**Product: floor-standing automatic chemistry analyzer**

**Who and why**
- For hospital and regional laboratories that run several thousand blood and urine chemistry tests a day.
- It must work from barcoded tubes to results without hand pipetting. Consumables per test, apart from reagents, must stay few.

**What it must do**
- 800 tests an hour, each with up to two reagents.
- At least 160 sample tubes, 13 x 75 mm, and reagents for at least 80 kinds of test on board. Reagents are kept at 2 to 12 °C.
- Doses of 2 to 35 µL of sample and 20 to 300 µL of each reagent; mixtures up to 400 µL.
- Reactions at 37 °C within 0.5 °C, followed for at least 7.5 minutes and read at least every 10 seconds.
- At least ten of the usual wavelengths between 340 and 800 nm.

**Where it stands**
- Laboratory at 15 to 30 °C, with wet hands and spilled reagents.
- Floor space up to 1,550 x 1,000 mm; rolls through a 1,000 mm door; at most 300 kg dry.
- Working surface no higher than 1,050 mm; nothing above 1,850 mm when open.
- The cover opens with one hand, at no more than 40 N, and stays where it is left.

**What it connects to**
- 220 V, 10 A socket (IEC C13 lead), at most 1.5 kVA; RJ45 network.
- Purified water through a quick hose coupling; floor drain on a 19 mm hose. Concentrated waste goes to a separate canister.
- All liquid on board must stay inside if it leaks.

**Safety**
- IEC 61010-1; an emergency stop.

**Making and cost**
- 200 a year; a middle-priced product.
- The maker is a sheet-metal and machining shop that assembles instruments. It can pay for only a few small moulds, and its plastics router is shorter than the cabinet is likely to be wide.

The designer's answer:

## 4.5 seconds for everything

800 tests an hour give one test each 3,600 / 800 = 4.5 s. Following a reaction for 7.5 minutes takes 100 such cycles. Washing and the lead before the sample arrives take about 45 more, so a ring of reaction cups needs some 145 places. I take 160, in eight segments of twenty.

The ring turns 81 pitches a cycle, half a turn plus one. Each cup therefore passes the light every 9 s and reaches every station in order. It stops three times, after 43, 30 and 8 pitches. Sample to first emptying is 115 cycles, or 8.6 minutes.

| Choice | Taken | Rejected, at the brief's limits |
|---|---|---|
| Cups | Washed and reused | Disposable: 6,400 in an eight-hour shift |
| Ring | 160 cups | 120 leave about 75 cycles, 5.6 minutes |
| Heating | Water round the cups | Warm air: at some 30 W/m²K, more than 10 minutes to come within 0.5 °C |
| Colours | Grating, all wavelengths at once | Filter wheel, one filter a pass: 12 x 9 s = 108 s a set |
| Samples | Two disks of 90 | One disk of 160 in the same pattern: outer ring 235 mm in radius instead of 132 |
| Mounting | One drilled plate | Units on welded rails, which can wander by a millimetre |

## Cups, bath and light

A polystyrene wall of about 0.9 mm passes some 150 W/m²K. Some 320 mm² of it lies between liquid and bath water, so 400 µL (1.67 J/K) warms with a time constant near 35 s. Reagent from 10 °C is thus within 0.5 °C after about 4 x 35 = 140 s. Both reagent arms need a heated needle and a heated steel tube that warm the dose on its way to the cup: the trip can take under a second, and through a PTFE wall the warming would need some 4 x 1.3 = 5 s. Their length and control have to be worked out, so that no reagent is overheated; whether every dose then arrives within 0.5 °C, and the needle still senses liquid, has to be tested.

The cups taper by 0.75° a side for moulding. The light crosses 26 mm below the mouth, where 5.7 mm has become a 5.0 mm path. At 240°/s the cups move at 746 mm/s. Their flat windows are 2.8 mm wide and the beam 1.3 mm, so the view is clear for 1.5 / 746 = 2 ms. A slotted wheel on the spindle triggers the reading, and twelve sample-and-hold circuits catch all wavelengths together.

## Tenths of a millimetre in the cup

The drying block clears the cup's walls by only 0.3 mm, and the stirring paddle by under 0.4 mm. Teaching corrects an arm's angle and height, but not its post's distance from the ring. Disks, arms, wash heads and optics are therefore all fixed to one 12 mm aluminium plate whose small holes are made in one jig. The block has a conical nose to lead it in.

## Turning the disks

All five disks have the same spindle unit: two 6005 bearings and a 56 mm stepper geared 6:1 by belt. That gives 4.2 N m rated.

- Reaction disk: 1.0 kg of plate gives 0.015 kg m², and cups, screws and liquid about 0.01. Reaching 240°/s in 0.1 s takes 42 x 0.025 = 1.05 N m, before water drag.
- Reagent disk: 4 kg at about 110 mm, plus the tray, gives 0.06 kg m². Reaching 150°/s in 0.15 s also takes about 1.05 N m.

The four tray spindles rise through standpipes, so the tubs need no rubbing seal. Sample racks hold a tube at two levels 50 mm apart. A 12 mm tube in 13.4 mm holes then leans 1.6° at most, and its label stays readable.

## Arms that lift and swing

Three probes and two stirrers use one design of drive: a hollow 13 mm ball spline, swung through a 4:1 belt and lifted by a second motor.

- **Lift:** in a probe about 0.45 kg moves, and the motor's rotor adds the equal of some 0.15 kg. Acceleration of 20 m/s² takes 12 N against 26 N rated. A spring carries 4.1 N of the 4.4 N weight at swinging height; friction and motor detent must hold the rest without current. At the bottom it pushes with 9 N, so the motor also works against a surplus of 4.6 N there.
- **Swing:** roughly 0.0012 kg m² to 300°/s in 0.03 s takes 0.21 N m against 0.8 N m.
- **Crash:** the needle's contact opens and leaves 5 mm. Braking with 26 N gives 26 / 0.6 = 43 m/s², so 400 mm/s stops in 0.4² / (2 x 43) = 2 mm. That leaves the controller 3 mm, or 7 ms, to react.
- **Beam:** the lift's 55 N peak at the needle gives 55 x 141 / 27 = 287 MPa at the hub screws. That calls for 7075-T6; 6061 would be at its yield.

Reagent probe 1 sets the pace. With swing ramps of 0.1 s and 10 m/s² in the lift it would swing 191° each way (1.5 s), make full strokes at bottle and well (1.2 s) and a short one at the cup (0.2 s). Moving 300 µL in and out takes 1.5 s. With the stop at the well this would make 4.5 s, before any rinsing. The controller therefore sets swing ramps of 0.03 s and 20 m/s² in the lift, which free 3 x 0.07 + 6 x 0.02 = 0.33 s for it. Whether that rinses the probe clean has to be tested.

## Metering and washing

A lead screw drives a 1.2 mm plunger for sample and 3.2 mm ones for reagent. A 42 mm stroke moves 47.5 and 338 µL. Two microlitres are 1.8 mm of travel, or 88 full motor steps. Metered liquid runs in hard PTFE tube with ferrule fittings, because soft hose would swell and blur the dose. The water is degassed first.

Two wash heads of four needles empty, fill, rinse and dry the cups. Their springs let mitred tips stand on the cup floor. The four springs press with about 5 N together, against 60 N from the screw lift.

## What each piece is made of

| Pieces | Material | Process and what it asks |
|---|---|---|
| Frame | S235 tube, 40 x 40 x 4; hinge uprights 80 x 40 x 4 | Sawn, welded, powder-coated |
| Base plate | 6061-T6 | Laser-cut; small holes in one jig |
| Band, doors, side and back panels | DC01, 1.2 mm | Laser, folded or rolled; large sheets have edges brushed by hand |
| Floor pan, equipment panels | Galvanised DX51D | Laser, folded; pan corners sealed |
| Deck | ABS, 8 mm | Routed in two halves, cemented |
| Hood | ABS; acrylic window | Two vacuum-formed ends, flat roof and rail; window bent hot |
| Cup segments | Polystyrene | Moulded; 1,600 a year plus spares |
| Arm covers | ABS | Moulded, with draft |
| Tubs | Aluminium 1050 | Spun; 800 a year |
| Spindles; housings and hubs | Stainless 303; 6061 | Turned |
| Arm and slide frames | DC01, 3 mm | Laser, folded, zinc-plated |
| Bath | PVC | Milled |
| Optical housings | 6061, black anodised | Milled |
| Needles | Stainless 316 | Drawn tube, cut or bent |
| Manifolds, wash wells | Acetal | Milled; turned |

Motors, belts, bearings, splines, pumps, valves, coolers, supplies, grating and photodiode array are bought.

## Keeping cold, wet and live apart

At a 20 K difference, about 16 W leaks through a reagent tub's foam. Each reagent tub has two thermoelectric modules on a water loop to a radiator at the back.

Pumps and tanks stand in a rimmed pan with a leak sensor. It holds 821 x 803 x 28 mm, or 18.4 L, less under 5 L that its units displace; the largest tank holds 10 L. Electrics have their own floor beside it, with mains terminals and supplies under an earthed steel cover and a drip tray above. The electrics' slotted floor needs turned-up edges, so that leaks leave by its slots alone, and under these, between the castors, a second pan for all the coolant and for the well water that runs until a leak sensor there stops the pump; its depth and the gap for cooling air have to be worked out. Twenty steppers fill four five-channel boards exactly. Probe tubes and leads run down the hollow splines to slack loops.

## Building and reaching it

The frame comes first, then the base plate with its drives, wells, bath and optics. The loaded floors slide in through the door opening. Doors, skins, deck, tubs, heads, hood and back follow; most hoses and cables are laid before the deck closes the bay. Afterwards the bay is reached through a 417 x 260 mm hatchway, the 327 mm tub openings and the back panel.

Two gas springs and friction washers balance the 11 kg hood. The imbalance is about 5 N m and friction about 15 N m, so the rim, 0.7 m out, needs some 29 N.

## Check against the brief

| Target | Verdict |
|---|---|
| 800 tests/h | To be tested: with 300 µL of first reagent, 0.33 s are left for rinsing the probe |
| Barcoded tubes, no hand pipetting | A reader at each disk, and three probes; reading inner tubes through 5.4 mm gaps to be tested |
| Tubes; kinds of test | Met: 180; 90 with two reagents |
| Reagents at 2 to 12 °C | To be tested |
| Doses and mixtures | Dosing ranges met, and 400 µL fill 20 of a cup's 31.5 mm, but the light needs some 130 µL in a cup, so the smallest doses can't all be combined: a least mixture has to be agreed with the buyer; accuracy to be tested |
| 37 °C within 0.5 °C | To be tested; missed for a little over two minutes after cold reagent |
| Following; reading interval | Met from the sample on: 8.6 minutes; 9 s. A second reagent leaves 45 x 4.5 s = 3.4 minutes; the buyer must say if that is enough |
| Wavelengths | Met: twelve, 340 to 800 nm |
| 15 to 30 °C, wet hands, spills | Seals close the deck round shafts, wells and tubs; spills and running at 30 °C to be tested |
| Floor space, door | Met: 1,354 x 889 mm over screw heads, stop button and drain fitting |
| Mass | 250 kg estimated; to be weighed |
| Deck; open height | Met: 912 mm; about 1,670 mm |
| Hood force and holding | About 29 N estimated; to be tested |
| Mains | 1.3 kW estimated: within 1.5 kVA only at a power factor above 0.87, so both supplies need power factor correction, which the model doesn't specify yet; to be measured |
| Connections, separate waste | Met: C14 inlet, RJ45, quick couplings for water and strong waste, 19 mm drain |
| Leaks | Met for the largest tank, 10 L; missed for coolant and well water at the right, whose radiator and hoses lie partly over the slotted electrics floor |
| IEC 61010-1 | To be tested |
| Emergency stop | Met: it cuts the steppers' and stirrers' power, and sits in the front of the band, because on the side it wouldn't face the operator; this makes 868 + 21 = 889 mm in depth |
| Few small moulds; short router | Three injection moulds, besides forming tools for the hood's ends; deck halves 840 mm long, the hood's longest plastic sheet 1,176 mm and the rear surround 1,334 mm wide, all to be checked against the router's table |
| Middle price | Not costed |

Other weak spots stay open. The arms have home sensors but no encoders or brakes, so the controller must check for lost steps at every stop over a well. No stepper channel is spare; a further motor needs a fifth board. Sample disk 1 has no lid, so its samples can evaporate; it must get one before release. The rear sample tub comes out only when tilted past a hinge, which has to be tried.

To the buyer: the model that follows doesn't yet have the heated reagent needles and tubes, the turned-up edges on the electrics' floor, the second pan, a lid for sample disk 1 or power factor correction in its supplies. No analyzer may leave the works without the pan. The heated needles and tubes hold up release too, because your reaction temperature depends on them.

design.py (build123d, millimetres) builds the pieces and their assembly, and ends with product, the parts list, where each made piece names the folder of its shop programs. Part 1 of 6:

FILE: design.py
"""Floor-standing clinical chemistry analyzer, 800 tests an hour: five disks, three probes, two stirrers, two wash heads."""

from collections import defaultdict
from contextlib import contextmanager
from functools import cache
from math import acos, asin, atan2, cos, degrees, dist, hypot, pi, radians, sin, tan

from build123d import *


# ---- Cabinet
WIDTH, FRONT, BACK, CORNER_R, SKIN = 1350, -430, 410, 70, 1.2
HALF = WIDTH / 2
DOOR_LOW, DOOR_TOP, BAND_LOW, DOOR_SEAM, DOOR_GAP = 66, 634, 640, 208, 3
DECK, DECK_T = 912, 8
EDGE_BREAK = 0.2  # on the cut edges of sheets that a hand meets
TUBE, TUBE_WALL, SKIN_GAP = 40, 4, 30  # the frame stands a standoff's length inside the skin
FRAME_X, FRAME_FRONT, FRAME_BACK = HALF - SKIN - SKIN_GAP, FRONT + SKIN + SKIN_GAP, BACK - SKIN
CASTOR_H, CASTOR_PLATE_T = 100, 8
FRAME_LOW = CASTOR_H + CASTOR_PLATE_T
FLOOR_T = 2
FLOOR = FRAME_LOW + TUBE + FLOOR_T  # top of the floor pan
BASE, BASE_T = 770, 12  # top of the base plate
BASE_LOW = BASE - BASE_T
WALL_Y = FRAME_BACK - TUBE  # the rear wall lies against the rear posts
TOP, SHOULDER_R = 1122, 62

# ---- Deck plan: every probe, paddle and wash needle meets a cuvette at a whole number of pitches
REACTION, CUVETTE_R, CUVETTES = (-65, 90), 178, 160
PITCH = 360 / CUVETTES
PROBE_REACH, STIRRER_REACH, POST_TO_DISK, WASH_R = 150, 72, 218, 210


def polar(r, angle, centre=(0, 0)):
    return centre[0] + r * cos(radians(angle)), centre[1] + r * sin(radians(angle))


def bearing_of(point, centre):
    return degrees(atan2(point[1] - centre[1], point[0] - centre[0]))


def corner_angle(a, b, opposite):
    return degrees(acos((a * a + b * b - opposite * opposite) / (2 * a * b)))


def post_for(cuvette, reach, heading):
    """Where the post stands whose arm meets that cuvette when it points along heading."""
    return polar(-reach, heading, polar(CUVETTE_R, cuvette * PITCH, REACTION))


# name: cuvette served, heading there, heading as drawn, direction of the drive under the deck
PROBES = {"sample": (94, 3, -36, 180), "reagent 1": (139, -226, -35, -90), "reagent 2": (4, -152, -24, 90)}
STIRRERS = {"stirrer 1": (147, 128, 90, 0), "stirrer 2": (12, 163, 131, -90)}
POSTS = {name: post_for(c, PROBE_REACH if name in PROBES else STIRRER_REACH, h) for name, (c, h, *_) in {**PROBES, **STIRRERS}.items()}
# name: the probe that serves it, and its direction from that post
WELLS = {"sample disk 1": ("sample", -118), "sample disk 2": ("sample", 108), "reagent disk 1": ("reagent 1", -16), "reagent disk 2": ("reagent 2", -5)}
DISKS = {name: polar(POST_TO_DISK, way, POSTS[probe]) for name, (probe, way) in WELLS.items()}
WASHERS = {"wash head 1": 114, "wash head 2": 35}  # the cuvette that each post faces
# In each cycle of 4.5 s the disk turns on three times, 81 pitches in all, so that every cuvette passes the beam each 9 s and meets the stations in their order.
# First stop: both wash heads, reagent 1 and stirrer 1. Second: sample and reagent 2. Third: stirrer 2.
# Counted in cycles from a cuvette's drying: reagent 1 at 19, sample at 24, stirred at 27, reagent 2 at 94 and stirred at once, washed from 139 to 160.
DISK_STEPS = (43, 30, 8)  # pitches to each stop

# ---- Threads and screws; on whatever turns, slides or shakes they are set with medium threadlocker, and fittings with thread sealant
CLEAR = {2: 2.4, 2.5: 2.9, 3: 3.4, 4: 4.5, 5: 5.5, 6: 6.6, 8: 9}
COARSE = {2: 0.4, 2.5: 0.45, 3: 0.5, 4: 0.7, 5: 0.8, 6: 1, 8: 1.25, 10: 1.5, 12: 1.75}
CAP_HEAD = {2: (3.8, 2, 1.5), 2.5: (4.5, 2.5, 2), 3: (5.5, 3, 2.5), 4: (7, 4, 3), 5: (8.5, 5, 4), 6: (10, 6, 5), 8: (13, 8, 6)}  # ISO 4762: diameter, height, key
BUTTON_HEAD = {2.5: (4.7, 1.3, 1.5), 3: (5.7, 1.65, 2), 4: (7.6, 2.2, 2.5), 5: (9.5, 2.75, 3), 6: (10.5, 3.3, 4), 8: (14, 4.4, 5)}  # ISO 7380
CLINCH = {3: (4.2, 6.3, 1.5), 4: (5.4, 7.9, 2)}  # self-clinching nuts: hole, body's diameter and height
NUTS = {3: (5.5, 2.4), 4: (7, 3.2), 12: (18, 10.8)}  # ISO 4032: across flats, height
WASHER_T, SERRATED_T = 0.8, 0.5  # ISO 7089 and DIN 6798, M4
UP, DOWN, LEFT, RIGHT, FORE, AFT = (0, 0, 1), (0, 0, -1), (-1, 0, 0), (1, 0, 0), (0, -1, 0), (0, 1, 0)
SIDES = (-1, 1)
CUT = Mode.SUBTRACT
HOME = Location()


# ---------------------------------------------------------------- sketching and feature helpers
def outline(*corners):
    """A face through corners (x, y) or (x, y, radius)."""
    runs = []
    for k, c in enumerate(corners):
        before, here, after = (Vector(*p[:2]) for p in (corners[k - 1], c, corners[(k + 1) % len(corners)]))
        if len(c) > 2 and c[2]:
            u, v = (before - here).normalized(), (after - here).normalized()
            half = radians(u.get_angle(v)) / 2
            runs.append((here + u * (c[2] / tan(half)), here + (u + v).normalized() * (c[2] / sin(half) - c[2]), here + v * (c[2] / tan(half))))
        else:
            runs.append((here,))
    edges = []
    for run, following in zip(runs, runs[1:] + runs[:1]):
        if len(run) == 3:
            edges.append(Edge.make_three_point_arc(*run))
        if (following[0] - run[-1]).length > 1e-5:
            edges.append(Edge.make_line(run[-1], following[0]))
    face = Face(Wire(edges))
    return face if face.normal_at().Z > 0 else -face


def panel(x0, x1, y0, y1, r=0):
    return outline((x0, y0, r), (x1, y0, r), (x1, y1, r), (x0, y1, r))


def strip(path, t, r, start=0):
    """The section of a bent sheet: it lies from start to start + t on the left of path, with inside radius r (or one for each bend)."""
    radii = [0, *(r if isinstance(r, tuple) else [r] * (len(path) - 2)), 0]
    points = [Vector(*p) for p in path]
    ways = [(b - a).normalized() for a, b in zip(points, points[1:])]
    sides = []
    for left, depth in ((False, start), (True, start + t)):
        side = []
        for k, p in enumerate(points):
            u, v = ways[max(k - 1, 0)], ways[min(k, len(ways) - 1)]
            q = p + Vector(-u.Y - v.Y, u.X + v.X) * (depth / (1 + u.dot(v)))
            side.append((q.X, q.Y, radii[k] and radii[k] + t * ((u.cross(v).Z > 0) != left)))
        sides.append(side)
    return outline(*sides[0], *sides[1][::-1])


def pad(face, span, axis="z", mode=Mode.ADD):
    """Extrudes a sketch over span: an (x, y) sketch along z, a (y, z) one along x, an (x, z) one along y."""
    low, high = min(span), max(span)
    plane = {"z": Plane.XY.offset(low), "x": Plane.YZ.offset(low), "y": Plane.XZ.offset(-high)}[axis]
    with BuildSketch(plane) as sketch:
        add(face)
    extrude(sketch.sketch, amount=high - low, dir=plane.z_dir, mode=mode)


def block(x, y, z, mode=Mode.ADD):
    with Locations((sum(x) / 2, sum(y) / 2, sum(z) / 2)):
        Box(abs(x[1] - x[0]), abs(y[1] - y[0]), abs(z[1] - z[0]), mode=mode)


def rounds(d, points, span, axis="z", mode=Mode.ADD):
    """Cylinders over span along an axis, at points given as for pad."""
    middle = sum(span) / 2
    spot = {"z": lambda a, b: Location((a, b, middle)), "x": lambda a, b: Location((middle, a, b), (0, 90, 0)), "y": lambda a, b: Location((a, middle, b), (90, 0, 0))}[axis]
    with Locations(*[spot(*p) for p in points]):
        Cylinder(d / 2, abs(span[1] - span[0]), mode=mode)


def holes(d, points, span, axis="z"):
    rounds(d, points, span, axis, CUT)


def slots(d, points, dx, dy, span, axis="z"):
    """Holes drawn out by dx or dy either way."""
    for x, y in points:
        pad(panel(x - dx - d / 2, x + dx + d / 2, y - dy - d / 2, y + dy + d / 2, d / 2), span, axis, CUT)


def break_edges(sheet, t):
    """Chamfers the cut edges of a sheet so thick, on both faces; the round holes, which screws and clinch parts fill, stay square."""
    cut_faces = defaultdict(int)
    for face in sheet.faces():
        for edge in face.edges():
            cut_faces[edge] += 2 * face.area / sum(e.length for e in face.edges()) < 1.2 * t
    chamfer([edge for edge, count in cut_faces.items() if count == 1 and not edge.is_closed], EDGE_BREAK)


def turned(*profile, mode=Mode.ADD):
    """Revolves a half section of (radius, z) or (radius, z, fillet) about z."""
    with BuildSketch(Plane.XZ) as sketch:
        add(outline(*profile))
    revolve(sketch.sketch, Axis.Z, mode=mode)


def hexagon(flats, span, mode=Mode.ADD):
    pad(outline(*ring(flats / 2 / cos(pi / 6), 6)), span, mode=mode)


def ring(r, count, start=0, centre=(0, 0)):
    return [polar(r, start + k * 360 / count, centre) for k in range(count)]


def grid(dx, dy, centre=(0, 0)):
    """The corners of a rectangle; its two ends if one side is 0."""
    return sorted({(centre[0] + i * dx / 2, centre[1] + j * dy / 2) for i in SIDES for j in SIDES})


def at(x=0, y=0, z=0, turn=0):
    return Location((x, y, z), (0, 0, turn))


def facing(point, way, x=None):
    """The place at point whose z points along way."""
    return Location(Plane(origin=point, z_dir=way, x_dir=x or (AFT if abs(way[0]) > 0.9 else RIGHT if abs(way[0]) < 1e-9 else UP)))


def spot(place, *point):
    return [round(v, 4) for v in (place * Pos(*point)).position]


def heading(place, way):
    return [round(v, 6) for v in (place * Pos(*way)).position - place.position]


def plan(place, points):
    return [tuple(spot(place, *p)[:2]) for p in points]


def reverse(way):
    return tuple(-v for v in way)


# ---------------------------------------------------------------- parts list, places and order of assembly
PIECES, MAKERS, PLACES, BODIES = {}, {}, defaultdict(list), defaultdict(list, frame=[])
JOINS, JOINTS, STOPS, LOOPS, COUPLES, FOLLOWERS, DRIVES, SPRINGS, CABLES, TOOLS, ORDER = ([] for _ in range(11))
BENCH = [ORDER]  # the steps being written: the product's, then those of the groups being built aside
WHITE, CABINET_GREY, BLUE = "#d9d8d8", "#c3c9c8", "#86bdf2"
ALU, POM, STEEL, SHEET, INOX = "aluminium 6061-T6", "acetal (POM)", "mild steel S235", "steel DC01", "stainless steel 303"


def made(name, material, finish, **more):
    """Lists the function below as a piece that the shop makes."""
    def listed(make):
        PIECES[name] = {"folder": make.__name__[5:], "material": material, "finish": finish, **more}
        MAKERS[name] = cache(make)
        return MAKERS[name]
    return listed


def stock(name, sold_as, make, *sizes, **more):
    """Lists a bought piece that make(*sizes) draws."""
    if name not in PIECES:
        PIECES[name] = {"bought": sold_as, **more}
        MAKERS[name] = cache(lambda: make(*sizes))
    return name


def bought(name, sold_as, material, finish, grams, **more):
    def listed(make):
        stock(name, sold_as, make, material=material, finish=finish, grams=grams, **more)
        return make
    return listed


def thread(d, start, end, male=False, pitch=None):
    return {"male": male, "d": d, "pitch": pitch or COARSE[d], "from": list(start), "to": list(end)}


def tapped(d, points, z0, z1):
    return [thread(d, (*p, z0), (*p, z1)) for p in points]


def put(name, place, body="frame"):
    PLACES[name].append(place)
    BODIES[body].append(f"{name}-{len(PLACES[name])}")
    return BODIES[body][-1]


def step(copies, way=None, travel=40, **more):
    copies = [copies] if isinstance(copies, str) else list(copies)
    BENCH[-1].append({"put": copies, **({"from": list(way), "travel": travel} if way else {}), **more})
    return copies


def fit(name, place, way=None, travel=40, body="frame", **more):
    """Puts one copy in its place, coming from way."""
    return step(put(name, place, body), way, travel, **more)[0]


@contextmanager
def group(name, way=None, travel=40, **more):
    """What is put inside is built aside, and goes in as one."""
    BENCH.append([])
    yield
    steps = BENCH.pop()
    BENCH[-1].append({"group": name, "steps": steps})
    step("@" + name, way, travel, **more)


def join(how, first, *others):
    JOINS.extend([first, other, how] for other in others)


def joint(name, kind, on, place, point=(0, 0, 0), axis=UP, **more):
    """A joint that moves the body of the same name."""
    JOINTS.append({"name": name, "type": kind, "on": on, "moves": name, "at": spot(place, *point), "axis": heading(place, axis), **more})
    return name


def shape(name):
    return MAKERS[name]()


# ---------------------------------------------------------------- fasteners and bearings
def make_cap_screw(d, length):
    head, high, key = CAP_HEAD[d]
    with BuildPart() as screw:
        turned((0, -length), (0.4 * d, -length), (d / 2, 0.1 * d - length), (d / 2, 0), (head / 2, 0), (head / 2, 0.9 * high), (head / 2 - 0.1 * high, high), (0, high))
        hexagon(key, (0.45 * high, high), CUT)
    return screw.part


def make_button_screw(d, length):
    head, high, key = BUTTON_HEAD[d]
    with BuildPart() as screw:
        turned((0, -length), (0.4 * d, -length), (d / 2, 0.1 * d - length), (d / 2, 0), (head / 2, 0), (head / 2, high, 0.82 * high), (0, high))
        hexagon(key, (0.35 * high, high), CUT)
    return screw.part


def make_set_screw(d, length):
    with BuildPart() as screw:
        turned((0, -length), (0.38 * d, -length), (d / 2, 0.12 * d - length), (d / 2, 0), (0, 0))
        hexagon(d / 2, (-0.4 * length, 0), CUT)
    return screw.part


def make_bush(bore, outside, length, flange=0, flange_t=0):
    """Stands on z = 0."""
    with BuildPart() as bush:
        rounds(outside, [(0, 0)], (0, length))
        if flange:
            rounds(flange, [(0, 0)], (-flange_t, 0))
        if bore:
            holes(bore, [(0, 0)], (-flange_t, length))
    return bush.part


def make_standoff(d, length, stud):
    with BuildPart() as standoff:
        hexagon({3: 5.5, 4: 7}[d], (0, length))
        rounds(d, [(0, 0)], (-stud, 0))
        holes(d, [(0, 0)], (length - min(9, length - 2), length))
    return standoff.part


def make_circlip(groove, outside, t):
    with BuildPart() as clip:
        add(make_bush(groove, outside, t))
        block((0, outside), (-0.15 * groove, 0.15 * groove), (0, t), CUT)
    return clip.part


def e_clip():
    return stock("E-clip 4", "DIN6799 4", make_circlip, 4, 9, 0.7)


def make_tapping_screw(d, length):
    with BuildPart() as screw:
        turned((0, -length), (0.3, -length), (d / 2, 0.8 * d - length), (d / 2, 0), (0.95 * d, 0), (0.95 * d, 2.4, 1.3), (0, 2.4))
        for x, y in ((1.4, 0.35), (0.35, 1.4)):
            block((-x, x), (-y, y), (1.1, 2.4), CUT)
    return screw.part


def make_nut(d, flats, high):
    with BuildPart() as nut:
        hexagon(flats, (0, high))
        holes(d, [(0, 0)], (0, high))
    return nut.part


SCREW_KINDS = {"Cap": ("ISO4762 M", make_cap_screw), "Button": ("ISO7380 M", make_button_screw), "Set": ("ISO4026 M", make_set_screw), "Tapping": ("TAPPING ", make_tapping_screw)}


def screws(kind, d, length, place, points, way=UP, body="frame", **more):
    """One step: screws whose heads bear at points and look along way, both in the frame of place."""
    standard, make = SCREW_KINDS[kind]
    name = stock(f"{kind} screw {standard.split(' ')[1]}{d}x{length}", f"{standard}{d}x{length}", make, d, length, finish="stainless steel")
    return step([put(name, place * facing(p, way), body) for p in points], not more and heading(place, way), length + 2, **more)


def nuts(d, place, points, way=UP, body="frame", travel=12):
    name = stock(f"Nut M{d}", f"ISO4032 M{d}", make_nut, d, *NUTS[d])
    return step([put(name, place * facing(p, way), body) for p in points], heading(place, way), travel)


def make_clinch_nut(d):
    shank, outside, high = CLINCH[d]
    return make_bush(d, outside, high, shank, 0.9)


def clinch_nuts(d, sheet, place, points, way, body="frame"):
    """Pressed into the sheet's far face, where they stand on points and look along way."""
    name = stock(f"Clinch nut M{d}", f"CLINCH M{d}", make_clinch_nut, d)
    join("press", sheet, *step([put(name, place * facing(p, way), body) for p in points], heading(place, way), 4))


def make_stud(d, length):
    with BuildPart() as stud:
        turned((0, 0), (d / 2, 0), (d / 2, length - 0.48), (d / 2 - 0.45, length), (0, length))
    return stud.part


def clinch_studs(sheet, place, points, way, body="frame"):
    """M4, pressed in until their heads lie flush at points."""
    name = stock("Clinch stud M4x10", "STUD M4x10", make_stud, 4, 10)
    join("press", sheet, *step([put(name, place * facing(p, way), body) for p in points], heading(place, reverse(way)), 12))


def standoffs(d, length, place, points, way=UP, nylon=False, body="frame", stud=6):
    stuff = "nylon" if nylon else "brass"
    name = stock(f"Standoff M{d}x{length} {stuff}", f"hexagon standoff male-female M{d} x {length}, {stuff}", make_standoff, d, length, stud, material="PA6" if nylon else "brass",
                 finish="white plastic" if nylon else "nickel", grams=round(length * d * d * (0.003 if nylon else 0.02), 1),
                 threads=[thread(d, (0, 0, 0), (0, 0, -stud), True), thread(d, (0, 0, length), (0, 0, length - min(9, length - 2)))])
    return step([put(name, place * facing(p, way), body) for p in points], heading(place, way), stud + 2)


BEARINGS = {6800: (10, 12.9, 19, 5), 6804: (20, 23.8, 32, 7), 6005: (25, 32, 47, 12)}  # bore, over the inner ring, outside, width


def make_bearing_ring(bore, outside, wide):
    with BuildPart() as race:
        add(make_bush(bore, outside, wide))
        chamfer(race.edges().filter_by(GeomType.CIRCLE), 0.3)
    return race.part


def bearing(number, place, inner_body, outer_body, way):
    """Returns the inner and the outer ring, which stand on place."""
    bore, land, outside, wide = BEARINGS[number]
    inner = stock(f"Bearing {number} inner ring", f"BEARING {number}", make_bearing_ring, bore, land, wide)
    outer = stock(f"Bearing {number} outer ring", f"BEARING {number}", make_bearing_ring, land + 0.2, outside, wide)
    return step([put(inner, place, inner_body), put(outer, place, outer_body)], heading(place, way), 30)


def dowel(d, length, place, body, seat):
    pin = fit(stock(f"Dowel {d}x{length}", f"ISO2338 {d}x{length}", make_bearing_ring, 0, d, length), place, heading(place, UP), length, body)
    join("press", pin, seat)
    return pin


def plain_washer(place, way, body):
    return fit(stock("Washer M4", "ISO7089 M4", make_bush, 4.3, 9, WASHER_T), place, way, 5, body)


def serrated_washers(place, points, way, body="frame"):
    """Keep an earth joint tight on bare steel. Returns where their screws or nuts bear."""
    # Their teeth are left out
    name = stock("Serrated lock washer M4", "serrated lock washer DIN 6798 A, 4.3 x 8", make_bush, 4.3, 8, SERRATED_T, material="stainless steel 304", finish="stainless steel", grams=0.15)
    step([put(name, place * facing(p, way), body) for p in points], heading(place, way), 12)
    return [tuple(Vector(p) + Vector(way) * SERRATED_T) for p in points]


def earth_studs(sheet, place, points, way, t):
    # Each with its lock washer and nut; the wire's ring terminal is left out
    clinch_studs(sheet, place, points, way)
    nuts(4, place, serrated_washers(place, [tuple(Vector(p) + Vector(way) * t) for p in points], way), way)


def make_soft_ring(*profile):
    with BuildPart() as seal:
        turned(*profile)
    return seal.part


def soft_ring(name, sold_as, grams, *profile, material="silicone"):
    """White, and drawn a few tenths into what it presses on."""
    return stock(name, sold_as, make_soft_ring, *profile, material=material, finish=WHITE + " plastic", grams=grams)


def lift(points, z):
    return [(*p, z) for p in points]


# ================================================================ motors, belts and sensors that the units share
# NEMA frame: flange side, hole pitch, pilot, pilot's height, shaft, shaft's length
NEMA = {17: (42.3, 31, 22, 2, 5, 24), 23: (56.4, 47.14, 38.1, 1.6, 8, 21)}
SCREW_LENGTH = 100  # of the Tr8 screw that is a lead screw motor's shaft
# key: frame, body length, lead, grams, as sold
MOTORS = {
    "Arm motor": (17, 40, 0, 280, "NEMA stepper motor 17, 42 x 40, D shaft 5, 0.42 N m, 1.7 A"),
    "Disk motor": (23, 56, 0, 700, "NEMA stepper motor 23, 56 x 56, D shaft 8, 1.2 N m, 2 A"),
    "Wash motor": (17, 40, 8, 320, "lead screw stepper motor 17 x 40, Tr8 x 8, 100 long, 1.7 A"),
    "Syringe motor": (17, 34, 4, 250, "lead screw stepper motor 17 x 34, Tr8 x 4, 100 long, 1.3 A"),
}
# pitch, width, land inside the pitch line, back outside it, groove depth, pulley's face
BELTS = {"GT2": (2, 6, 0.25, 0.4, 0.75, 7), "HTD 3M": (3, 9, 0.38, 0.8, 1.2, 10)}
HUB_LENGTH, PINION_TEETH, TAKE_UP = 7, 20, 1.5  # an arm motor slides so far either way to tighten its belt
FORK_SLOT, FORK_SCREW, FORK_PEG = (5, 8), 15, (3.03, 1.2)  # a fork sensor's slot above its base, its screw behind the beam, and the hole and length of a peg


def motor_holes(frame, centre=(0, 0)):
    return grid(NEMA[frame][1], NEMA[frame][1], centre)


def motor_socket(frame, length):
    """Where the lead's plug ends."""
    return 0, -NEMA[frame][0] / 2 - 6, 6 - length


def make_motor_case(frame, length, shaft):
    side, pitch, pilot, pilot_h, _, _ = NEMA[frame]
    with BuildPart() as case:
        block((-side / 2, side / 2), (-side / 2, side / 2), (-length, 0))
        chamfer(case.edges().filter_by(Axis.Z), 4 if frame == 17 else 2)
        rounds(pilot, [(0, 0)], (0, pilot_h))
        block((-8, 8), (-side / 2 - 6, 0), (3 - length, 9 - length))  # keyed socket for the lead
        holes(shaft + 0.1, [(0, 0)], (5 - length, pilot_h))
        if frame == 17:
            holes(3, motor_holes(frame), (-4.5, 0))
        else:
            holes(5, motor_holes(frame), (-5, 0))
            for x, y in motor_holes(frame):
                block((0.8 * x, 2 * x), (0.8 * y, 2 * y), (-length, -5), CUT)
    return case.part


def make_motor_shaft(d, inside, outside, flat):
    with BuildPart() as shaft:
        turned((0, -inside), (d / 2, -inside), (d / 2, outside - 0.4), (d / 2 - 0.4, outside), (0, outside))
        if flat:
            block((d / 2 - 0.5, d), (-d, d), (4, outside), CUT)
    return shaft.part


def motor(kind, place, body, rotor, way, travel=40):
    """Case and shaft, with the flange on place; the shaft is the body rotor."""
    frame, length, lead, grams, sold_as = MOTORS[kind]
    d, out = (8, SCREW_LENGTH) if lead else NEMA[frame][4:]
    shaft_grams = round(d * d * (length + out) * 0.006)
    case = stock(kind, sold_as, make_motor_case, frame, length, d, material="laminated steel", finish="black paint", grams=grams - shaft_grams, **({"threads": tapped(3, motor_holes(17), 0, -4.5)} if frame == 17 else {}))
    shaft = stock(kind + " shaft", sold_as, make_motor_shaft, d, length - 5.1, out, not lead, material=INOX, finish="ground steel", grams=shaft_grams)
    joint(rotor, "hinge", body, place)
    return step([put(case, place, body), put(shaft, place, rotor)], way and heading(place, way), travel)


def pitch_radius(belt, teeth):
    return teeth * BELTS[belt][0] / (2 * pi)


def belt_centres(belt, large, small, length):
    r1, r2, centres = pitch_radius(belt, large), pitch_radius(belt, small), length / 3
    for _ in range(30):
        a = asin((r1 - r2) / centres)
        centres = (length - r1 * (pi + 2 * a) - r2 * (pi - 2 * a)) / (2 * cos(a))
    return round(centres, 2)


def hull(r1, r2, centres):
    """The face round a circle at the origin and one on +x."""
    a = degrees(acos((r1 - r2) / centres))
    p, q = polar(r1, a), polar(r2, a, (centres, 0))
    return Face(Wire([Edge.make_three_point_arc(p, (-r1, 0), (p[0], -p[1])), Edge.make_line((p[0], -p[1]), (q[0], -q[1])), Edge.make_three_point_arc((q[0], -q[1]), (centres + r2, 0), q), Edge.make_line(q, p)]))


def make_belt(belt, large, small, centres):
    # Its teeth are left out
    _, wide, land, back, _, _ = BELTS[belt]
    with BuildPart() as loop:
        for out, mode in ((back, Mode.ADD), (-land, CUT)):
            pad(hull(pitch_radius(belt, large) + out, pitch_radius(belt, small) + out, centres), (-wide / 2, wide / 2), mode=mode)
    return loop.part


def timing_belt(belt, large, small, length, place):
    name = stock(f"Belt {belt} {length}", f"timing belt {belt}, {BELTS[belt][1]} wide, endless, {length} long", make_belt, belt, large, small, belt_centres(belt, large, small, length),
                 material="rubber", finish="black rubber", grams=round(length * BELTS[belt][1] * 0.002, 1), flexible=True)
    return fit(name, place, in_place="wound")


def toothed_rim(belt, teeth, low):
    """A pulley's teeth between two flanges, from low upward."""
    pitch, _, land, _, deep, face = BELTS[belt]
    tip = pitch_radius(belt, teeth) - land
    flank = 0.3 * 360 / teeth
    edges = []
    for a in (k * 360 / teeth for k in range(teeth)):
        edges.append(Edge.make_three_point_arc(polar(tip, a - flank), polar(tip - deep, a), polar(tip, a + flank)))
        edges.append(Edge.make_three_point_arc(*(polar(tip, a + u) for u in (flank, 180 / teeth, 360 / teeth - flank))))
    pad(Face(Wire(edges)), (low + 1, low + 1 + face))
    for z in (low, low + 1 + face):
        rounds(round(2 * tip + 4), [(0, 0)], (z, z + 1))


def make_pinion(belt, bore, hub):
    with BuildPart() as pulley:
        rounds(hub, [(0, 0)], (0, HUB_LENGTH))
        toothed_rim(belt, PINION_TEETH, HUB_LENGTH)
        holes(bore, [(0, 0)], (0, 20))
        holes(3, [(0, HUB_LENGTH / 2)], (0, hub), "x")
    return pulley.part


def pinion(belt, bore, place, body):
    """A motor's pulley, with its set screw on the shaft's flat."""
    hub = bore + 10
    name = stock(f"Motor pulley {belt}", f"timing pulley {belt}, {PINION_TEETH} teeth, bore {bore}", make_pinion, belt, bore, hub, material=ALU, finish="aluminium", grams=bore * 1.4,
                 threads=[thread(3, (bore / 2, 0, HUB_LENGTH / 2), (hub / 2, 0, HUB_LENGTH / 2))])
    pulley = fit(name, place, heading(place, UP), 25, body)
    screws("Set", 3, 5, place, [(bore / 2 + 4.5, 0, HUB_LENGTH / 2)], RIGHT, body)
    return pulley


@bought("Fork sensor", "slotted photo interrupter, 3 mm slot, 5 V, with plug", "PC", "black plastic", 2)
def make_fork_sensor():
    """The beam stands on z; the slot opens toward -x."""
    with BuildPart() as sensor:
        block((-3, 10), (-4, 4), (0, 12))
        block((10, 19), (-4, 4), (0, 3))
        block((-3, 5), (-4, 4), FORK_SLOT, CUT)
        holes(CLEAR[3], [(FORK_SCREW, 0)], (0, 3))
    return sensor.part


@bought("Pegged fork sensor", "slotted photo interrupter with locating peg, 3 mm slot, 5 V logic output in 5 microseconds, with plug", "PC", "black plastic", 2)
def make_pegged_fork_sensor():
    """The peg lies under the beam, which so keeps its place however the screw turns the body."""
    with BuildPart() as sensor:
        add(make_fork_sensor())
        rounds(FORK_PEG[0] - 0.03, [(0, 0)], (-FORK_PEG[1], 0))
    return sensor.part


def fork_sensor(place, length=6, pegged=False):
    if pegged:
        sensor = fit("Pegged fork sensor", place, path=[heading(place, (0, 0, FORK_PEG[1] + 0.1)), heading(place, (12, 0, 0))])
    else:
        sensor = fit("Fork sensor", place, heading(place, RIGHT), 12)
    screws("Cap", 3, length, place, [(FORK_SCREW, 0, 3)])
    return sensor


BUFFER_D, BUFFER_H, BUFFER_CORE = 8, 10, 5
BUFFER = f"stop pin with M3 stud, steel core {BUFFER_CORE} with hexagon socket, bonded rubber buffer {BUFFER_D} x {BUFFER_H}"


@bought("Buffer", BUFFER, "rubber", "black rubber", 0.4)
def make_buffer():
    return make_bush(BUFFER_CORE, BUFFER_D, BUFFER_H)


@bought("Buffer pin", BUFFER, INOX, "stainless steel", 1.6, threads=[thread(3, (0, 0, 0), (0, 0, -3), True)])
def make_buffer_pin():
    """Struck from the side, it stands on its shoulder."""
    with BuildPart() as pin:
        turned((0, -3), (1.5, -3), (1.5, 0), (BUFFER_CORE / 2, 0), (BUFFER_CORE / 2, BUFFER_H), (0, BUFFER_H))
        hexagon(2.5, (BUFFER_H - 2, BUFFER_H), CUT)
    return pin.part


def end_stops(place, points):
    """Screwed into a web at points. Returns their rubber faces."""
    return [step([put(name, place * facing(p, FORE)) for name in ("Buffer", "Buffer pin")], heading(place, FORE), 6)[0] for p in points]


def make_guide_rod(length):
    with BuildPart() as rod:
        turned((0, 0), (3.5, 0), (3.99, 0.5), (3.99, length - 0.5), (3.5, length), (0, length))
        holes(4, [(0, 0)], (0, 10))
        holes(4, [(0, 0)], (length - 10, length))
    return rod.part


def guide_rod(length):
    return stock(f"Guide rod 8x{length}", f"linear shaft 8 g6 x {length}, hardened and ground, both ends tapped M4", make_guide_rod, length, material="bearing steel 100Cr6", finish="ground steel",
                 grams=round(0.39 * length), threads=tapped(4, [(0, 0)], 0, 10) + tapped(4, [(0, 0)], length, length - 10))


FINE_BARB, BARB, WIDE_BARB, BARB_H, TWIN_BARBS = 1.8, 4, 6, 11, 3.5  # for the wash heads' soft tubes, for hoses, for drains and water loops
DOSING_D, DOSING_BORE = 1.6, 1  # the hard PTFE tube in which all runs that a syringe meters; ferrules grip it from outside


def barb_bore(size):
    return round(0.65 * size, 1)


def make_nipple(size):
    with BuildPart() as spout:
        turned((0, 0), (size / 2, 0), (size / 2, 7), (0.6 * size, 7), (0.43 * size, BARB_H), (0, BARB_H))
    return spout.part


def make_barb(d, length, sizes, orifice):
    """One barb, or two side by side; an orifice sits in the finer ones."""
    mouths = grid(2 * TWIN_BARBS * (len(sizes) - 1), 0)
    with BuildPart() as barb:
        rounds(d, [(0, 0)], (-length, 0))
        hexagon(d + 3, (0, 3))
        if len(sizes) > 1:
            block((-6, 6), (-3, 3), (0, 5))
            block((-TWIN_BARBS, TWIN_BARBS), (-1.4, 1.4), (1, 4), CUT)
        for size, mouth in zip(sizes, mouths):
            with Locations(mouth):
                add(make_nipple(size))
            holes(barb_bore(size), [mouth], (1.5, BARB_H))
            if orifice and size == min(sizes):
                rounds(barb_bore(size), [mouth], (6, 6.5))
                holes(orifice, [mouth], (6, 6.5))
        holes(barb_bore(WIDE_BARB if d == 8 else BARB), [(0, 0)], (-length, 2))
    return barb.part


def barbs(place, points, way, length, *sizes, orifice=0):
    """Hose fittings: M8 for the wide barb, else M5. In plastics they hold only their own pressure, 4 N at 2 bar."""
    d, ends = 8 if WIDE_BARB in sizes else 5, " and ".join(f"{size:g}" for size in sizes) + f", orifice {orifice}" * bool(orifice)
    stuff = {"material": "stainless steel 316", "finish": "stainless steel", "grams": 3} if FINE_BARB in sizes else {"material": "PP", "finish": "white plastic", "grams": 1}
    name = stock(f"Hose barb {ends}, M{d}x{length}", f"hose fitting M{d} x {length}, barb {ends}", make_barb, d, length, sizes, orifice, **stuff, threads=[thread(d, (0, 0, 0), (0, 0, -length), True)])
    return step([put(name, place * facing(p, way)) for p in points], heading(place, way), length + 2)


def make_tube_fitting(length):
    """Body, ferrule and nut are drawn as one"""
    with BuildPart() as fitting:
        rounds(5, [(0, 0)], (-length, BARB_H))
        for span in ((0, 3), (4.5, BARB_H)):
            hexagon(7, span)
        holes(DOSING_BORE + 0.2, [(0, 0)], (-length, BARB_H))
        holes(DOSING_D + 0.05, [(0, 0)], (2, BARB_H))
    return fitting.part


def tube_fitting(place, point, way, length):
    name = stock(f"Ferrule fitting M5x{length}", f"compression fitting M5 x {length} with nut and ferrule for PTFE tube {DOSING_D}, 35 bar", make_tube_fitting, length, material="stainless steel 316",
                 finish="stainless steel", grams=4, threads=[thread(5, (0, 0, 0), (0, 0, -length), True)])
    return fit(name, place * facing(point, way), heading(place, way), length + 2)


def make_pillar(length):
    """M5 below for the base plate, M4 above."""
    with BuildPart() as pillar:
        turned((0, -9), (2, -9), (2.5, -8.5), (2.5, -2), (1.9, -2), (1.9, 0), (5.7, 0), (6, 0.3), (6, length - 0.3), (5.7, length), (0, length))
        holes(4, [(0, 0)], (length - 14, length))
    return pillar.part


# ================================================================ disk spindle, the same for all five disks
# Its origin lies on the axis, on top of the base plate; the motor lies toward +x.
DRIVE_WAYS = {"reaction disk": 180, "sample disk 1": 0, "sample disk 2": 0, "reagent disk 1": 0, "reagent disk 2": -90}
HOUSING_D, HOUSING_Z, HOUSING_FLANGE_T, HOUSING_SCREWS = 57, (-14, 20), 6, ring(34, 3)
SPINDLE_END, SPINDLE_SEAT, SPINDLE_PILOT, SPINDLE_TOP, SPINDLE_FLAT, DRIVE_PIN = -38.5, 82, 16, 93, 11.5, (11.8, 0)
PIN_POSITION = 0.025  # a dowel's hole is reamed in a jig that centres on the pilot, and lies in a zone so wide
SPINDLE_PLAY, TRAY_PLAY, DISK_PLAY = 0.04, 0.05, 0.02  # on their pilots: the reaction hub, whose pin is pressed in, a tray, and the reaction disk
DISK_TEETH, DISK_BELT, DISK_PULLEY_LOW, DISK_PULLEY_TOP = 120, 447, -39, -19
DISK_MOTOR = belt_centres("HTD 3M", DISK_TEETH, PINION_TEETH, DISK_BELT)
DISK_PLANE, DISK_MOTOR_Z, DISK_SET_Z = DISK_PULLEY_TOP - 6, -42, -35
CODE_R, CODE_SCREWS, CODE_PILOT, CODE_NOTCHES = 75, ring(42, 3, 30), 31, 160  # a wheel's notches take up so many degrees in all
#: it goes dark when a cuvette's centre has passed the beam by HOLD_PAST.
# It is set against the beam, by turning the code wheel on its slots, which reach over half a pitch either way.
HOLD_PAST, CODE_TRIM = 0.4, 0.8
STROBE_ANGLE = 72 * PITCH - CODE_NOTCHES / CUVETTES / 2 + degrees(HOLD_PAST / CUVETTE_R)
CODE_SENSORS = [Rot(0, 0, a) * facing((r, 0, -BASE_T), DOWN) for r, a in ((73.5, STROBE_ANGLE), (70.5, 88 * PITCH))]  # position, home
DISK_SEAT, MOTOR_BRACKET_SCREWS = at(DISK_MOTOR, 0, DISK_MOTOR_Z, 90), grid(0, 106, (DISK_MOTOR, 0))


@made("Spindle housing", ALU, "aluminium")
def make_spindle_housing():
    """A bearing 6005 is pressed in from each end, M7, against a shoulder."""
    (low, top), r, seat = HOUSING_Z, HOUSING_D / 2, 23.495
    with BuildPart() as housing:
        turned((24, low), (r - 0.5, low), (r, low + 0.5), (r, 0), (39.5, 0), (39.5, HOUSING_FLANGE_T), (r, HOUSING_FLANGE_T), (r, top - 0.5), (r - 0.5, top), (24, top), (seat, top - 0.5),
               (seat, top - 12), (21, top - 12), (21, low + 12), (seat, low + 12), (seat, low + 0.5))
        holes(CLEAR[4], HOUSING_SCREWS, (0, HOUSING_FLANGE_T))
    return housing.part


@made("Bearing spacer", ALU, "aluminium")
def make_bearing_spacer():
    """As long as the housing's shoulder, so that the end screw clamps the inner rings and not the balls."""
    return make_bush(25.1, 31, HOUSING_Z[1] - HOUSING_Z[0] - 24)


@made("Spindle", INOX, "stainless steel")
def make_spindle():
    pilot = (SPINDLE_PILOT - SPINDLE_PLAY) / 2
    with BuildPart() as spindle:
        turned((0, SPINDLE_END), (12, SPINDLE_END), (12.48, SPINDLE_END + 0.5), (12.48, HOUSING_Z[0] - 0.5), (12.505, HOUSING_Z[0]), (12.505, HOUSING_Z[1]), (15.5, HOUSING_Z[1]),
               (15.5, SPINDLE_SEAT), (pilot, SPINDLE_SEAT), (pilot, SPINDLE_TOP - 1), (pilot - 1, SPINDLE_TOP), (0, SPINDLE_TOP))
        holes(6, [(0, 0)], (SPINDLE_END, SPINDLE_END + 18))
        holes(6, [(0, 0)], (SPINDLE_TOP - 20, SPINDLE_TOP))
        holes(3, [DRIVE_PIN], (SPINDLE_SEAT - 8, SPINDLE_SEAT))
        block((SPINDLE_FLAT, 13), (-8, 8), (SPINDLE_END, DISK_SET_Z + 4), CUT)  # flat for the pulley's set screw
    return spindle.part


@bought("Disk pulley", f"timing pulley HTD 3M, {DISK_TEETH} teeth, bore 25", ALU, "aluminium", 250,
        threads=[thread(4, (12.5, 0, DISK_SET_Z), (20, 0, DISK_SET_Z))] + tapped(3, CODE_SCREWS, DISK_PULLEY_TOP, DISK_PULLEY_TOP - 6))
def make_disk_pulley():
    """Its boss, h7 and turned with the bore, centres the code wheel."""
    boss = CODE_PILOT / 2 - 0.005
    with BuildPart() as pulley:
        toothed_rim("HTD 3M", DISK_TEETH, DISK_PULLEY_TOP - 12)
        holes(100, [(0, 0)], (DISK_PULLEY_LOW, DISK_PULLEY_TOP - 6))
        turned((12.5, DISK_PULLEY_LOW), (20, DISK_PULLEY_LOW), (20, DISK_PULLEY_TOP), (boss, DISK_PULLEY_TOP), (boss, HOUSING_Z[0] - 0.4), (boss - 0.4, HOUSING_Z[0]), (12.5, HOUSING_Z[0]))
        holes(25, [(0, 0)], (DISK_PULLEY_LOW, 0))
        holes(4, [(0, DISK_SET_Z)], (0, 21), "x")
        holes(3, CODE_SCREWS, (DISK_PULLEY_TOP - 6, DISK_PULLEY_TOP))
    return pulley.part


def code_wheel(stops, play):
    """A notch for each stop; the deep one is home."""
    half = CODE_NOTCHES / stops / 2
    rim = [polar(r, k * 360 / stops + u) for k in range(stops) for r, u in ((CODE_R, -half), (CODE_R - (3 if k else 6), -half), (CODE_R - (3 if k else 6), half), (CODE_R, half))]
    with BuildPart() as wheel:
        pad(outline(*rim), (0, 0.5))
        holes(CODE_PILOT + play, [(0, 0)], (0, 1))
        holes(CLEAR[3], CODE_SCREWS, (0, 1))
    return wheel.part


@made("Reaction code wheel", "stainless steel 304", "stainless steel")
def make_reaction_code_wheel():
    """Bored to the pulley's boss: it runs true within 0.03, which is 0.07 at the cuvettes."""
    with BuildPart() as wheel:
        add(code_wheel(CUVETTES, 0.03))
        with BuildSketch():
            with Locations(*[at(*p, turn=bearing_of(p, (0, 0)) + 90) for p in CODE_SCREWS]):
                SlotCenterToCenter(2 * CODE_TRIM, CLEAR[3])
        extrude(amount=1, mode=CUT)
    return wheel.part


@made("Tray code wheel", "stainless steel 304", "stainless steel")
def make_tray_code_wheel():
    return code_wheel(45, 0.2)


@made("Disk motor bracket", SHEET, "zinc steel")
def make_disk_motor_bracket():
    t, top = BRACKET_T, -BASE_T - BRACKET_T
    with BuildPart() as bracket:
        pad(strip([(-64, top), (-40, top), (-40, DISK_MOTOR_Z), (40, DISK_MOTOR_Z), (40, top), (64, top)], t, t), (-31, 31), "x")
        holes(NEMA[23][2] + 0.3, [(0, 0)], (DISK_MOTOR_Z, DISK_MOTOR_Z + t))
        holes(CLINCH[4][0], motor_holes(23), (DISK_MOTOR_Z, DISK_MOTOR_Z + t))
        slots(CLEAR[5], [(0, y) for _, y in MOTOR_BRACKET_SCREWS], 3, 0, (top, -BASE_T))  # to tighten the belt
    return bracket.part


def disk_place(name):
    return at(*DISKS.get(name, REACTION), BASE, DRIVE_WAYS[name])


def port_angle(name, r):
    """Where the probe's needle crosses a ring of radius r, as seen from the disk's axis."""
    probe, way = WELLS[name]
    side = 1 if name == "sample disk 2" or probe != "sample" else -1
    return way + 180 + side * corner_angle(POST_TO_DISK, r, PROBE_REACH)


def rotor_place(name):
    """A tray stands with a place of its inner ring under the needle."""
    return at(*DISKS.get(name, REACTION), BASE, port_angle(name, INNER_RING) if name in DISKS else 0)


def fit_spindle(name):
    place, rotor = disk_place(name), rotor_place(name)
    joint(name, "hinge", "frame", place)
    with group(f"{name} spindle", UP, 60):
        housing = fit("Spindle housing", place)
        upper = bearing(6005, place * Pos(0, 0, HOUSING_Z[1] - 12), name, "frame", UP)
        spindle = fit("Spindle", rotor, UP, 65, name)
        fit("Bearing spacer", place * Pos(0, 0, HOUSING_Z[0] + 12), DOWN, 50, name)
        lower = bearing(6005, place * Pos(0, 0, HOUSING_Z[0]), name, "frame", DOWN)
        dowel(3, 10, rotor * Pos(*DRIVE_PIN, SPINDLE_SEAT - 6), name, spindle)
    join("press", spindle, upper[0], lower[0])
    join("press", housing, upper[1], lower[1])
    screws("Cap", 4, 16, place, lift(HOUSING_SCREWS, HOUSING_FLANGE_T))
    with group(f"{name} pulley", path=[[0, 0, -60], [0, 450 if place.position.Y > 0 else -450, 0]]):
        wheel = fit("Disk pulley", rotor, body=name)
        fit("Tray code wheel" if name in DISKS else "Reaction code wheel", rotor * Pos(0, 0, DISK_PULLEY_TOP), UP, 10, name)
        screws("Button", 3, 6, rotor, lift(CODE_SCREWS, DISK_PULLEY_TOP + 0.5), UP, name)
    fit(stock("End washer", "large washer 6.4 x 30 x 2", make_bush, 6.4, 30, 2, material="stainless steel 304", finish="stainless steel", grams=10), rotor * Pos(0, 0, DISK_PULLEY_LOW - 2), DOWN, 10, name)
    screws("Cap", 6, 12, rotor, [(0, 0, DISK_PULLEY_LOW - 2)], DOWN, name)  # clamps pulley, inner rings and spacer; the set screw on the flat takes the torque
    screws("Set", 4, 8, rotor, [(SPINDLE_FLAT + 8, 0, DISK_SET_Z)], RIGHT, name)
    for sensor in CODE_SENSORS:
        fork_sensor(place * sensor, 8, True)
    seat = place * DISK_SEAT
    with group(f"{name} motor unit", DOWN, 150):
        clinch_nuts(4, fit("Disk motor bracket", place * Pos(DISK_MOTOR, 0, 0)), seat, lift(motor_holes(23), BRACKET_T), UP)
        driver = motor("Disk motor", seat, "frame", f"{name} motor", DOWN)
        screws("Cap", 4, 10, seat, lift(motor_holes(23), -5), DOWN)
        pulley = pinion("HTD 3M", 8, seat * Pos(0, 0, DISK_PLANE - 6 - HUB_LENGTH - DISK_MOTOR_Z), f"{name} motor")
    screws("Cap", 5, 12, place, lift(MOTOR_BRACKET_SCREWS, -BASE_T - BRACKET_T), DOWN)
    belt = timing_belt("HTD 3M", DISK_TEETH, PINION_TEETH, DISK_BELT, place * Pos(0, 0, DISK_PLANE))
    COUPLES.append({"follows": f"{name} motor", "drive": name, "between": [pulley, wheel], "belt": belt})
    DRIVES.append({"joint": name, "by": driver, "rated": 0.7 * DISK_TEETH / PINION_TEETH, "peak": 1.1 * DISK_TEETH / PINION_TEETH, "speed": 150 if name in DISKS else 240})


def spindle_cutouts(name):
    place, span = Pos(0, 0, -BASE) * disk_place(name), (-BASE_T, 0)
    holes(HOUSING_D + 0.3, plan(place, [(0, 0)]), span)
    holes(4, plan(place, HOUSING_SCREWS), span)
    holes(5, plan(place, MOTOR_BRACKET_SCREWS), span)
    for d, x in ((3, FORK_SCREW), (FORK_PEG[0], 0)):
        holes(d, [spot(place * sensor, x, 0, 0)[:2] for sensor in CODE_SENSORS], span)


# ================================================================ tubs, trays and lids; heights count from the base plate
TUB_LOW, TUB_T, TUB_R, TUB_STEP, TUB_RIM_R, TUB_TOP = 30, 2, 148, 124, 155, 139
TUB_FLOOR = TUB_LOW + TUB_T
TUB_POSTS, TUB_DRAIN, STANDPIPE_D = ring(118, 3, 90), (-128, 0), 40
COOLERS, COOLER_SCREWS, COOLER_T = [polar(100, a) for a in (50, 260)], grid(0, 52), 4
CUT_OUT_Y, CUT_OUT_D, CUT_OUT_H = 17, 15, 9  # a thermal cut-out under each cooler's water block
# The barcode reader looks in from +x through an upright slot, and sees a tube from 12 to 61 above its bottom
READER_SLOT, READER_SPAN, JACKET_T, JACKET_OPEN = 14, (50, 112), 12, 5
RIM_TAPE = (6, 12)  # foam round a cooled tub's rim, from its jacket up to its seal, so that it doesn't sweat
READERS = {"sample": (215, 70), "reagent": (200, 60)}  # how far from the axis its screw stands, and on how long a standoff
TUB_HOLE, SEAL_SQUEEZE = 2 * (TUB_R + TUB_T + JACKET_T) + 3, 0.4  # a tub lifts out through the deck with its jacket and coolers, and opens the bay below
TUB_WAYS = {"sample disk 1": -10, "sample disk 2": 20, "reagent disk 1": 10, "reagent disk 2": -60}
TRAY_FLOOR, TRAY_FLOOR_T, TRAY_R, RACK_Z, RACK_T, CORE_SCREWS = 44, 2, 144, 86, 4, ring(33, 3, 60)  # the needles come within 2 of a vessel's bottom
GRIP_NECK, GRIP_Z, CORE_TOP = 32, 107, 111  # two fingers hook under the core's head
GUIDE_GAP, GUIDE_T, GUIDE_SCREWS, LABEL_GAP = 8, 3, ring(68, 3, 30), 50  # two plates hold the sample tubes upright, one below their labels and one above
INNER_RING, OUTER_RING, BOTTLES_A_RING, BOTTLE_SPANS = 90, 128, 45, {"Inner": (62, 104), "Outer": (109, 139)}
# The rings are staggered, so that the barcode reader sees each inner place through a gap between outer ones.
PLACE_ANGLE = 360 / BOTTLES_A_RING
BOTTLE_TURNS = {"Inner": 0, "Outer": PLACE_ANGLE / 2}

TUBE_RINGS = {INNER_RING: [k * PLACE_ANGLE for k in range(BOTTLES_A_RING) if k % 3 == 0], 115: [k * PLACE_ANGLE for k in range(BOTTLES_A_RING) if k % 3],
              132: [(k + 0.5) * PLACE_ANGLE for k in range(BOTTLES_A_RING)]}  # radius: angles of its 15, 30 and 45 places
LID_R, LID_T, PORT_D, LID_KEY_Z = 154, 8, 10, 129


def reader_slot(play):
    half = READER_SLOT / 2 - play
    return panel(-half, half, READER_SPAN[0] + play, READER_SPAN[1] - play, half)


@bought("Reader window", "glass window 62 x 14 x 2, round ends, with heating film against fog, 12 V 1.5 W", "glass", "clear", 4)
def make_reader_window():
    with BuildPart() as glass:
        pad(reader_slot(0.05), (TUB_R - 0.1, TUB_R + TUB_T - 0.1), "x")
    return glass.part


@made("Tub", "aluminium 1050-H14", "aluminium")
def make_tub():
    with BuildPart() as tub:
        with BuildSketch(Plane.XZ):
            add(strip([(STANDPIPE_D / 2, TUB_LOW), (TUB_R + TUB_T, TUB_LOW), (TUB_R + TUB_T, TUB_STEP - TUB_T), (TUB_RIM_R + TUB_T, TUB_STEP - TUB_T), (TUB_RIM_R + TUB_T, TUB_TOP)], TUB_T, (6, 1, 1)))
        revolve(axis=Axis.Z)
        holes(CLEAR[4], TUB_POSTS, (TUB_LOW, TUB_FLOOR))
        holes(CLEAR[3], [(x + u, y + v) for x, y in COOLERS for u, v in COOLER_SCREWS], (TUB_LOW, TUB_FLOOR))
        holes(8.4, [TUB_DRAIN], (TUB_LOW, TUB_FLOOR))
        pad(reader_slot(0), (TUB_R - 2, TUB_RIM_R), "x", CUT)
        for angle in {lid_key(name) for name in DISKS}:
            with Locations(Rot(0, 0, angle)):
                holes(CLEAR[3], [(0, LID_KEY_Z)], (TUB_RIM_R - 1, TUB_RIM_R + 3), "x")
    return tub.part


@made("Standpipe", "PVC", "grey plastic")
def make_standpipe():
    """Keeps condensate from the spindle without a rubbing seal."""
    r = STANDPIPE_D / 2
    with BuildPart() as pipe:
        turned((17, TUB_LOW - 3), (r - 0.5, TUB_LOW - 3), (r - 0.1, TUB_LOW - 2.5), (r - 0.1, TUB_FLOOR), (24.5, TUB_FLOOR), (24.5, TUB_FLOOR + 3), (r, TUB_FLOOR + 3), (r, 62), (17, 62))
    return pipe.part


@bought("Tub drain", "flush bulkhead drain M8 x 8, barb 6", "PP", "white plastic", 1, threads=[thread(8, (0, 0, 0), (0, 0, -8), True)])
def make_tub_drain():
    with BuildPart() as drain:
        turned((2, -18), (2.6, -18), (3.5, -14), (3, -14), (3, -8), (4, -8), (4, 0), (7, 0), (7, 0.4), (2, 1))
    return drain.part


@made("Tub jacket", "foam", "black rubber")
def make_tub_jacket():
    with BuildPart() as jacket:
        pad(sector(TUB_R + TUB_T, TUB_R + TUB_T + JACKET_T, JACKET_OPEN, 360 - JACKET_OPEN), (0, TUB_STEP - TUB_T - TUB_LOW))  # open at the reader's window
    return jacket.part


@bought("Rim tape", "closed-cell insulating foam tape {} x {} with adhesive back, 1000 long".format(*RIM_TAPE), "foam", "black rubber", 4)
def make_rim_tape():
    """Its ends meet the nut of the lid's key."""
    (thick, wide), inner, gap = RIM_TAPE, TUB_RIM_R + TUB_T, 1.2
    with BuildPart() as tape:
        pad(sector(inner, inner + thick, gap, 360 - gap), (0, wide))
    return tape.part


@made("Tub mat", "foam", "black rubber")
def make_tub_mat():
    with BuildPart() as mat:
        add(make_bush(STANDPIPE_D, 2 * (TUB_R + TUB_T + JACKET_T), 10))
        holes(14, TUB_POSTS, (0, 10))
        holes(18, [TUB_DRAIN], (0, 10))
        for x, y in COOLERS:
            pad(panel(x - 23, x + 23, y - 33, y + 33, 3), (0, 10), mode=CUT)
    return mat.part


@bought("Cooler", "thermoelectric cooler 12 V 60 W, 40 x 40, on a water block, with thermistor", "aluminium 6061-T6", "aluminium", 95,
        threads=tapped(3, COOLER_SCREWS, -COOLER_T, -COOLER_T - 8) + tapped(3, grid(0, 2 * CUT_OUT_Y), -16, -10))
def make_cooler():
    """Only the module touches the tub, on thermal paste; its warm block hangs on stainless screws through nylon spacers."""
    with BuildPart() as cooler:
        block((-20, 20), (-20, 20), (-COOLER_T, 0))
        block((-21, 21), (-31, 31), (-16, -COOLER_T))
        holes(3, COOLER_SCREWS, (-COOLER_T - 8, -COOLER_T))
        holes(3, grid(0, 2 * CUT_OUT_Y), (-16, -10))
        rounds(WIDE_BARB, grid(20, 0), (-26, -16))  # water nipples
    return cooler.part


@bought("Cooler cut-out", "bimetal thermal cut-out with M3 stud, opens at 70 C and stays open until the supply is off, 10 A at 24 V DC", "brass C360", "black plastic", 5, threads=[thread(3, (0, 0, 0), (0, 0, -4), True)])
def make_cooler_cut_out():
    """Lies in its cooler's red lead; without coolant it opens after a minute."""
    with BuildPart() as switch:
        turned((0, -4), (1.5, -4), (1.5, 0), (CUT_OUT_D / 2, 0), (CUT_OUT_D / 2, CUT_OUT_H, 1), (0, CUT_OUT_H))
    return switch.part


@bought("Barcode reader", "fixed-mount barcode reader 5 V, 36 x 30 x 22", "zinc", "black paint", 45)
def make_barcode_reader():
    with BuildPart() as reader:
        pad(panel(-22, -6, -15, 15, 2), (0, 22))
        pad(panel(-10, 8, -8, 8, 2), (0, 4))
        block((-22, -21), (-11, 11), (5, 19), CUT)
        holes(CLEAR[4], [(0, 0)], (0, 4))
    return reader.part


@made("Tray core", POM, "black plastic")
def make_tray_core():
    """A bell over the standpipe; it sits on the spindle's pilot and drive pin, and its head is the tray's grip."""
    r, neck, head = (SPINDLE_PILOT - SPINDLE_PLAY + TRAY_PLAY) / 2, GRIP_NECK / 2, 27.9
    with BuildPart() as core:
        turned((28, TRAY_FLOOR), (39, TRAY_FLOOR), (39, RACK_Z), (head, RACK_Z), (head, RACK_Z + RACK_T), (neck, RACK_Z + RACK_T), (neck, GRIP_Z), (head, GRIP_Z), (head, CORE_TOP - 1), (head - 1, CORE_TOP),
               (3.3, CORE_TOP), (3.3, SPINDLE_TOP + 1), (r, SPINDLE_TOP + 1), (r, SPINDLE_SEAT + 0.8), (r + 0.8, SPINDLE_SEAT), (28, SPINDLE_SEAT))
        holes(3.03, [DRIVE_PIN], (SPINDLE_SEAT, SPINDLE_SEAT + 6))
        holes(3, CORE_SCREWS, (TRAY_FLOOR, TRAY_FLOOR + 11))
        holes(3, CORE_SCREWS, (RACK_Z - 11, RACK_Z))
    return core.part


@made("Tray floor", "aluminium 5052-H32", "black anodised aluminium")
def make_tray_floor():
    with BuildPart() as floor:
        add(make_bush(54, 2 * TRAY_R, TRAY_FLOOR_T))
        holes(CLEAR[3], CORE_SCREWS + GUIDE_SCREWS, (0, TRAY_FLOOR_T))
        holes(8, ring(50, 6), (0, TRAY_FLOOR_T))  # drains
    return floor.part


def bottle_outline(kind, play):
    near, far = BOTTLE_SPANS[kind]
    half = [r * tan(pi / BOTTLES_A_RING) - 2 + play for r in (near, far)]
    return outline((near - play, -half[0], 1.5), (far + play, -half[1], 1.5), (far + play, half[1], 1.5), (near - play, half[0], 1.5))


def rack(windows, t=RACK_T, bore=56.2, mounts=CORE_SCREWS):
    with BuildPart() as plate:
        with BuildSketch():
            Circle(TRAY_R + 1)
            Circle(bore / 2, mode=CUT)
            with Locations(*mounts):
                Circle(CLEAR[3] / 2, mode=CUT)
            add(windows, mode=CUT)
        extrude(amount=t)
    return plate.part


def tube_windows():
    return [Face(Wire.make_circle(6.7, Plane((*polar(r, angle), 0)))) for r, angles in TUBE_RINGS.items() for angle in angles]


@made("Reagent rack", "ABS", "#e6e3dc plastic")
def make_reagent_rack():
    return rack([Rot(0, 0, turn + k * PLACE_ANGLE) * bottle_outline(kind, 0.3) for kind, turn in BOTTLE_TURNS.items() for k in range(BOTTLES_A_RING)])


@made("Sample rack", "ABS", "#e6e3dc plastic")
def make_sample_rack():
    """Stands on posts inside the rings, so that nothing crosses a label; a hand reaches the grip through its bore."""
    return rack(tube_windows(), GUIDE_T, 116, GUIDE_SCREWS)


@made("Tube guide", "ABS", "#e6e3dc plastic")
def make_tube_guide():
    """With the rack 50 above it, a tube of 12 leans 1.6 degrees at most."""
    return rack(tube_windows(), GUIDE_T, 79, GUIDE_SCREWS)


def make_bottle(kind, neck):
    with BuildPart() as bottle:
        pad(bottle_outline(kind, 0), (0, 62))
        pad(bottle_outline(kind, -0.7), (0.7, 61), mode=CUT)
        rounds(8, [(neck, 0)], (62, 70))
        holes(6.4, [(neck, 0)], (60, 70))
    return bottle.part


@bought("Sample tube", "sample tube 13 x 75", "PS", "clear", 3, prop=True)
def make_sample_tube():
    with BuildPart() as tube:
        turned((0, 0), (6.5, 0, 5), (6.5, 75), (5.6, 75), (5.6, 1, 4), (0, 1))
    return tube.part


@bought("Tray knob", "knurled thumb screw M6 x 30, head 32", "PA6-GF30", "black plastic", 17, threads=[thread(6, (0, 0, 0), (0, 0, -30), True)])
def make_tray_knob():
    with BuildPart() as knob:
        turned((0, -30), (3, -30), (3, 0), (11, 0), (11, 2), (16, 2), (16, 11, 2), (0, 11))
        holes(5, ring(17.3, 12), (2, 11))
    return knob.part


def lid_ports(name):
    return [polar(r, port_angle(name, r) - TUB_WAYS[name]) for r in ([INNER_RING, OUTER_RING] if "reagent" in name else TUBE_RINGS)]


def lid_turn(name):
    """Both reagent lids are one piece: its ports lie as on the first disk."""
    return port_angle(name, INNER_RING) - port_angle("reagent disk 1", INNER_RING) + TUB_WAYS["reagent disk 1"] if "reagent" in name else TUB_WAYS[name]


def lid_key(name):
    """A lid has one notch; each tub has its key screw where that must lie."""
    return round(lid_turn(name) - TUB_WAYS[name], 3) + 0
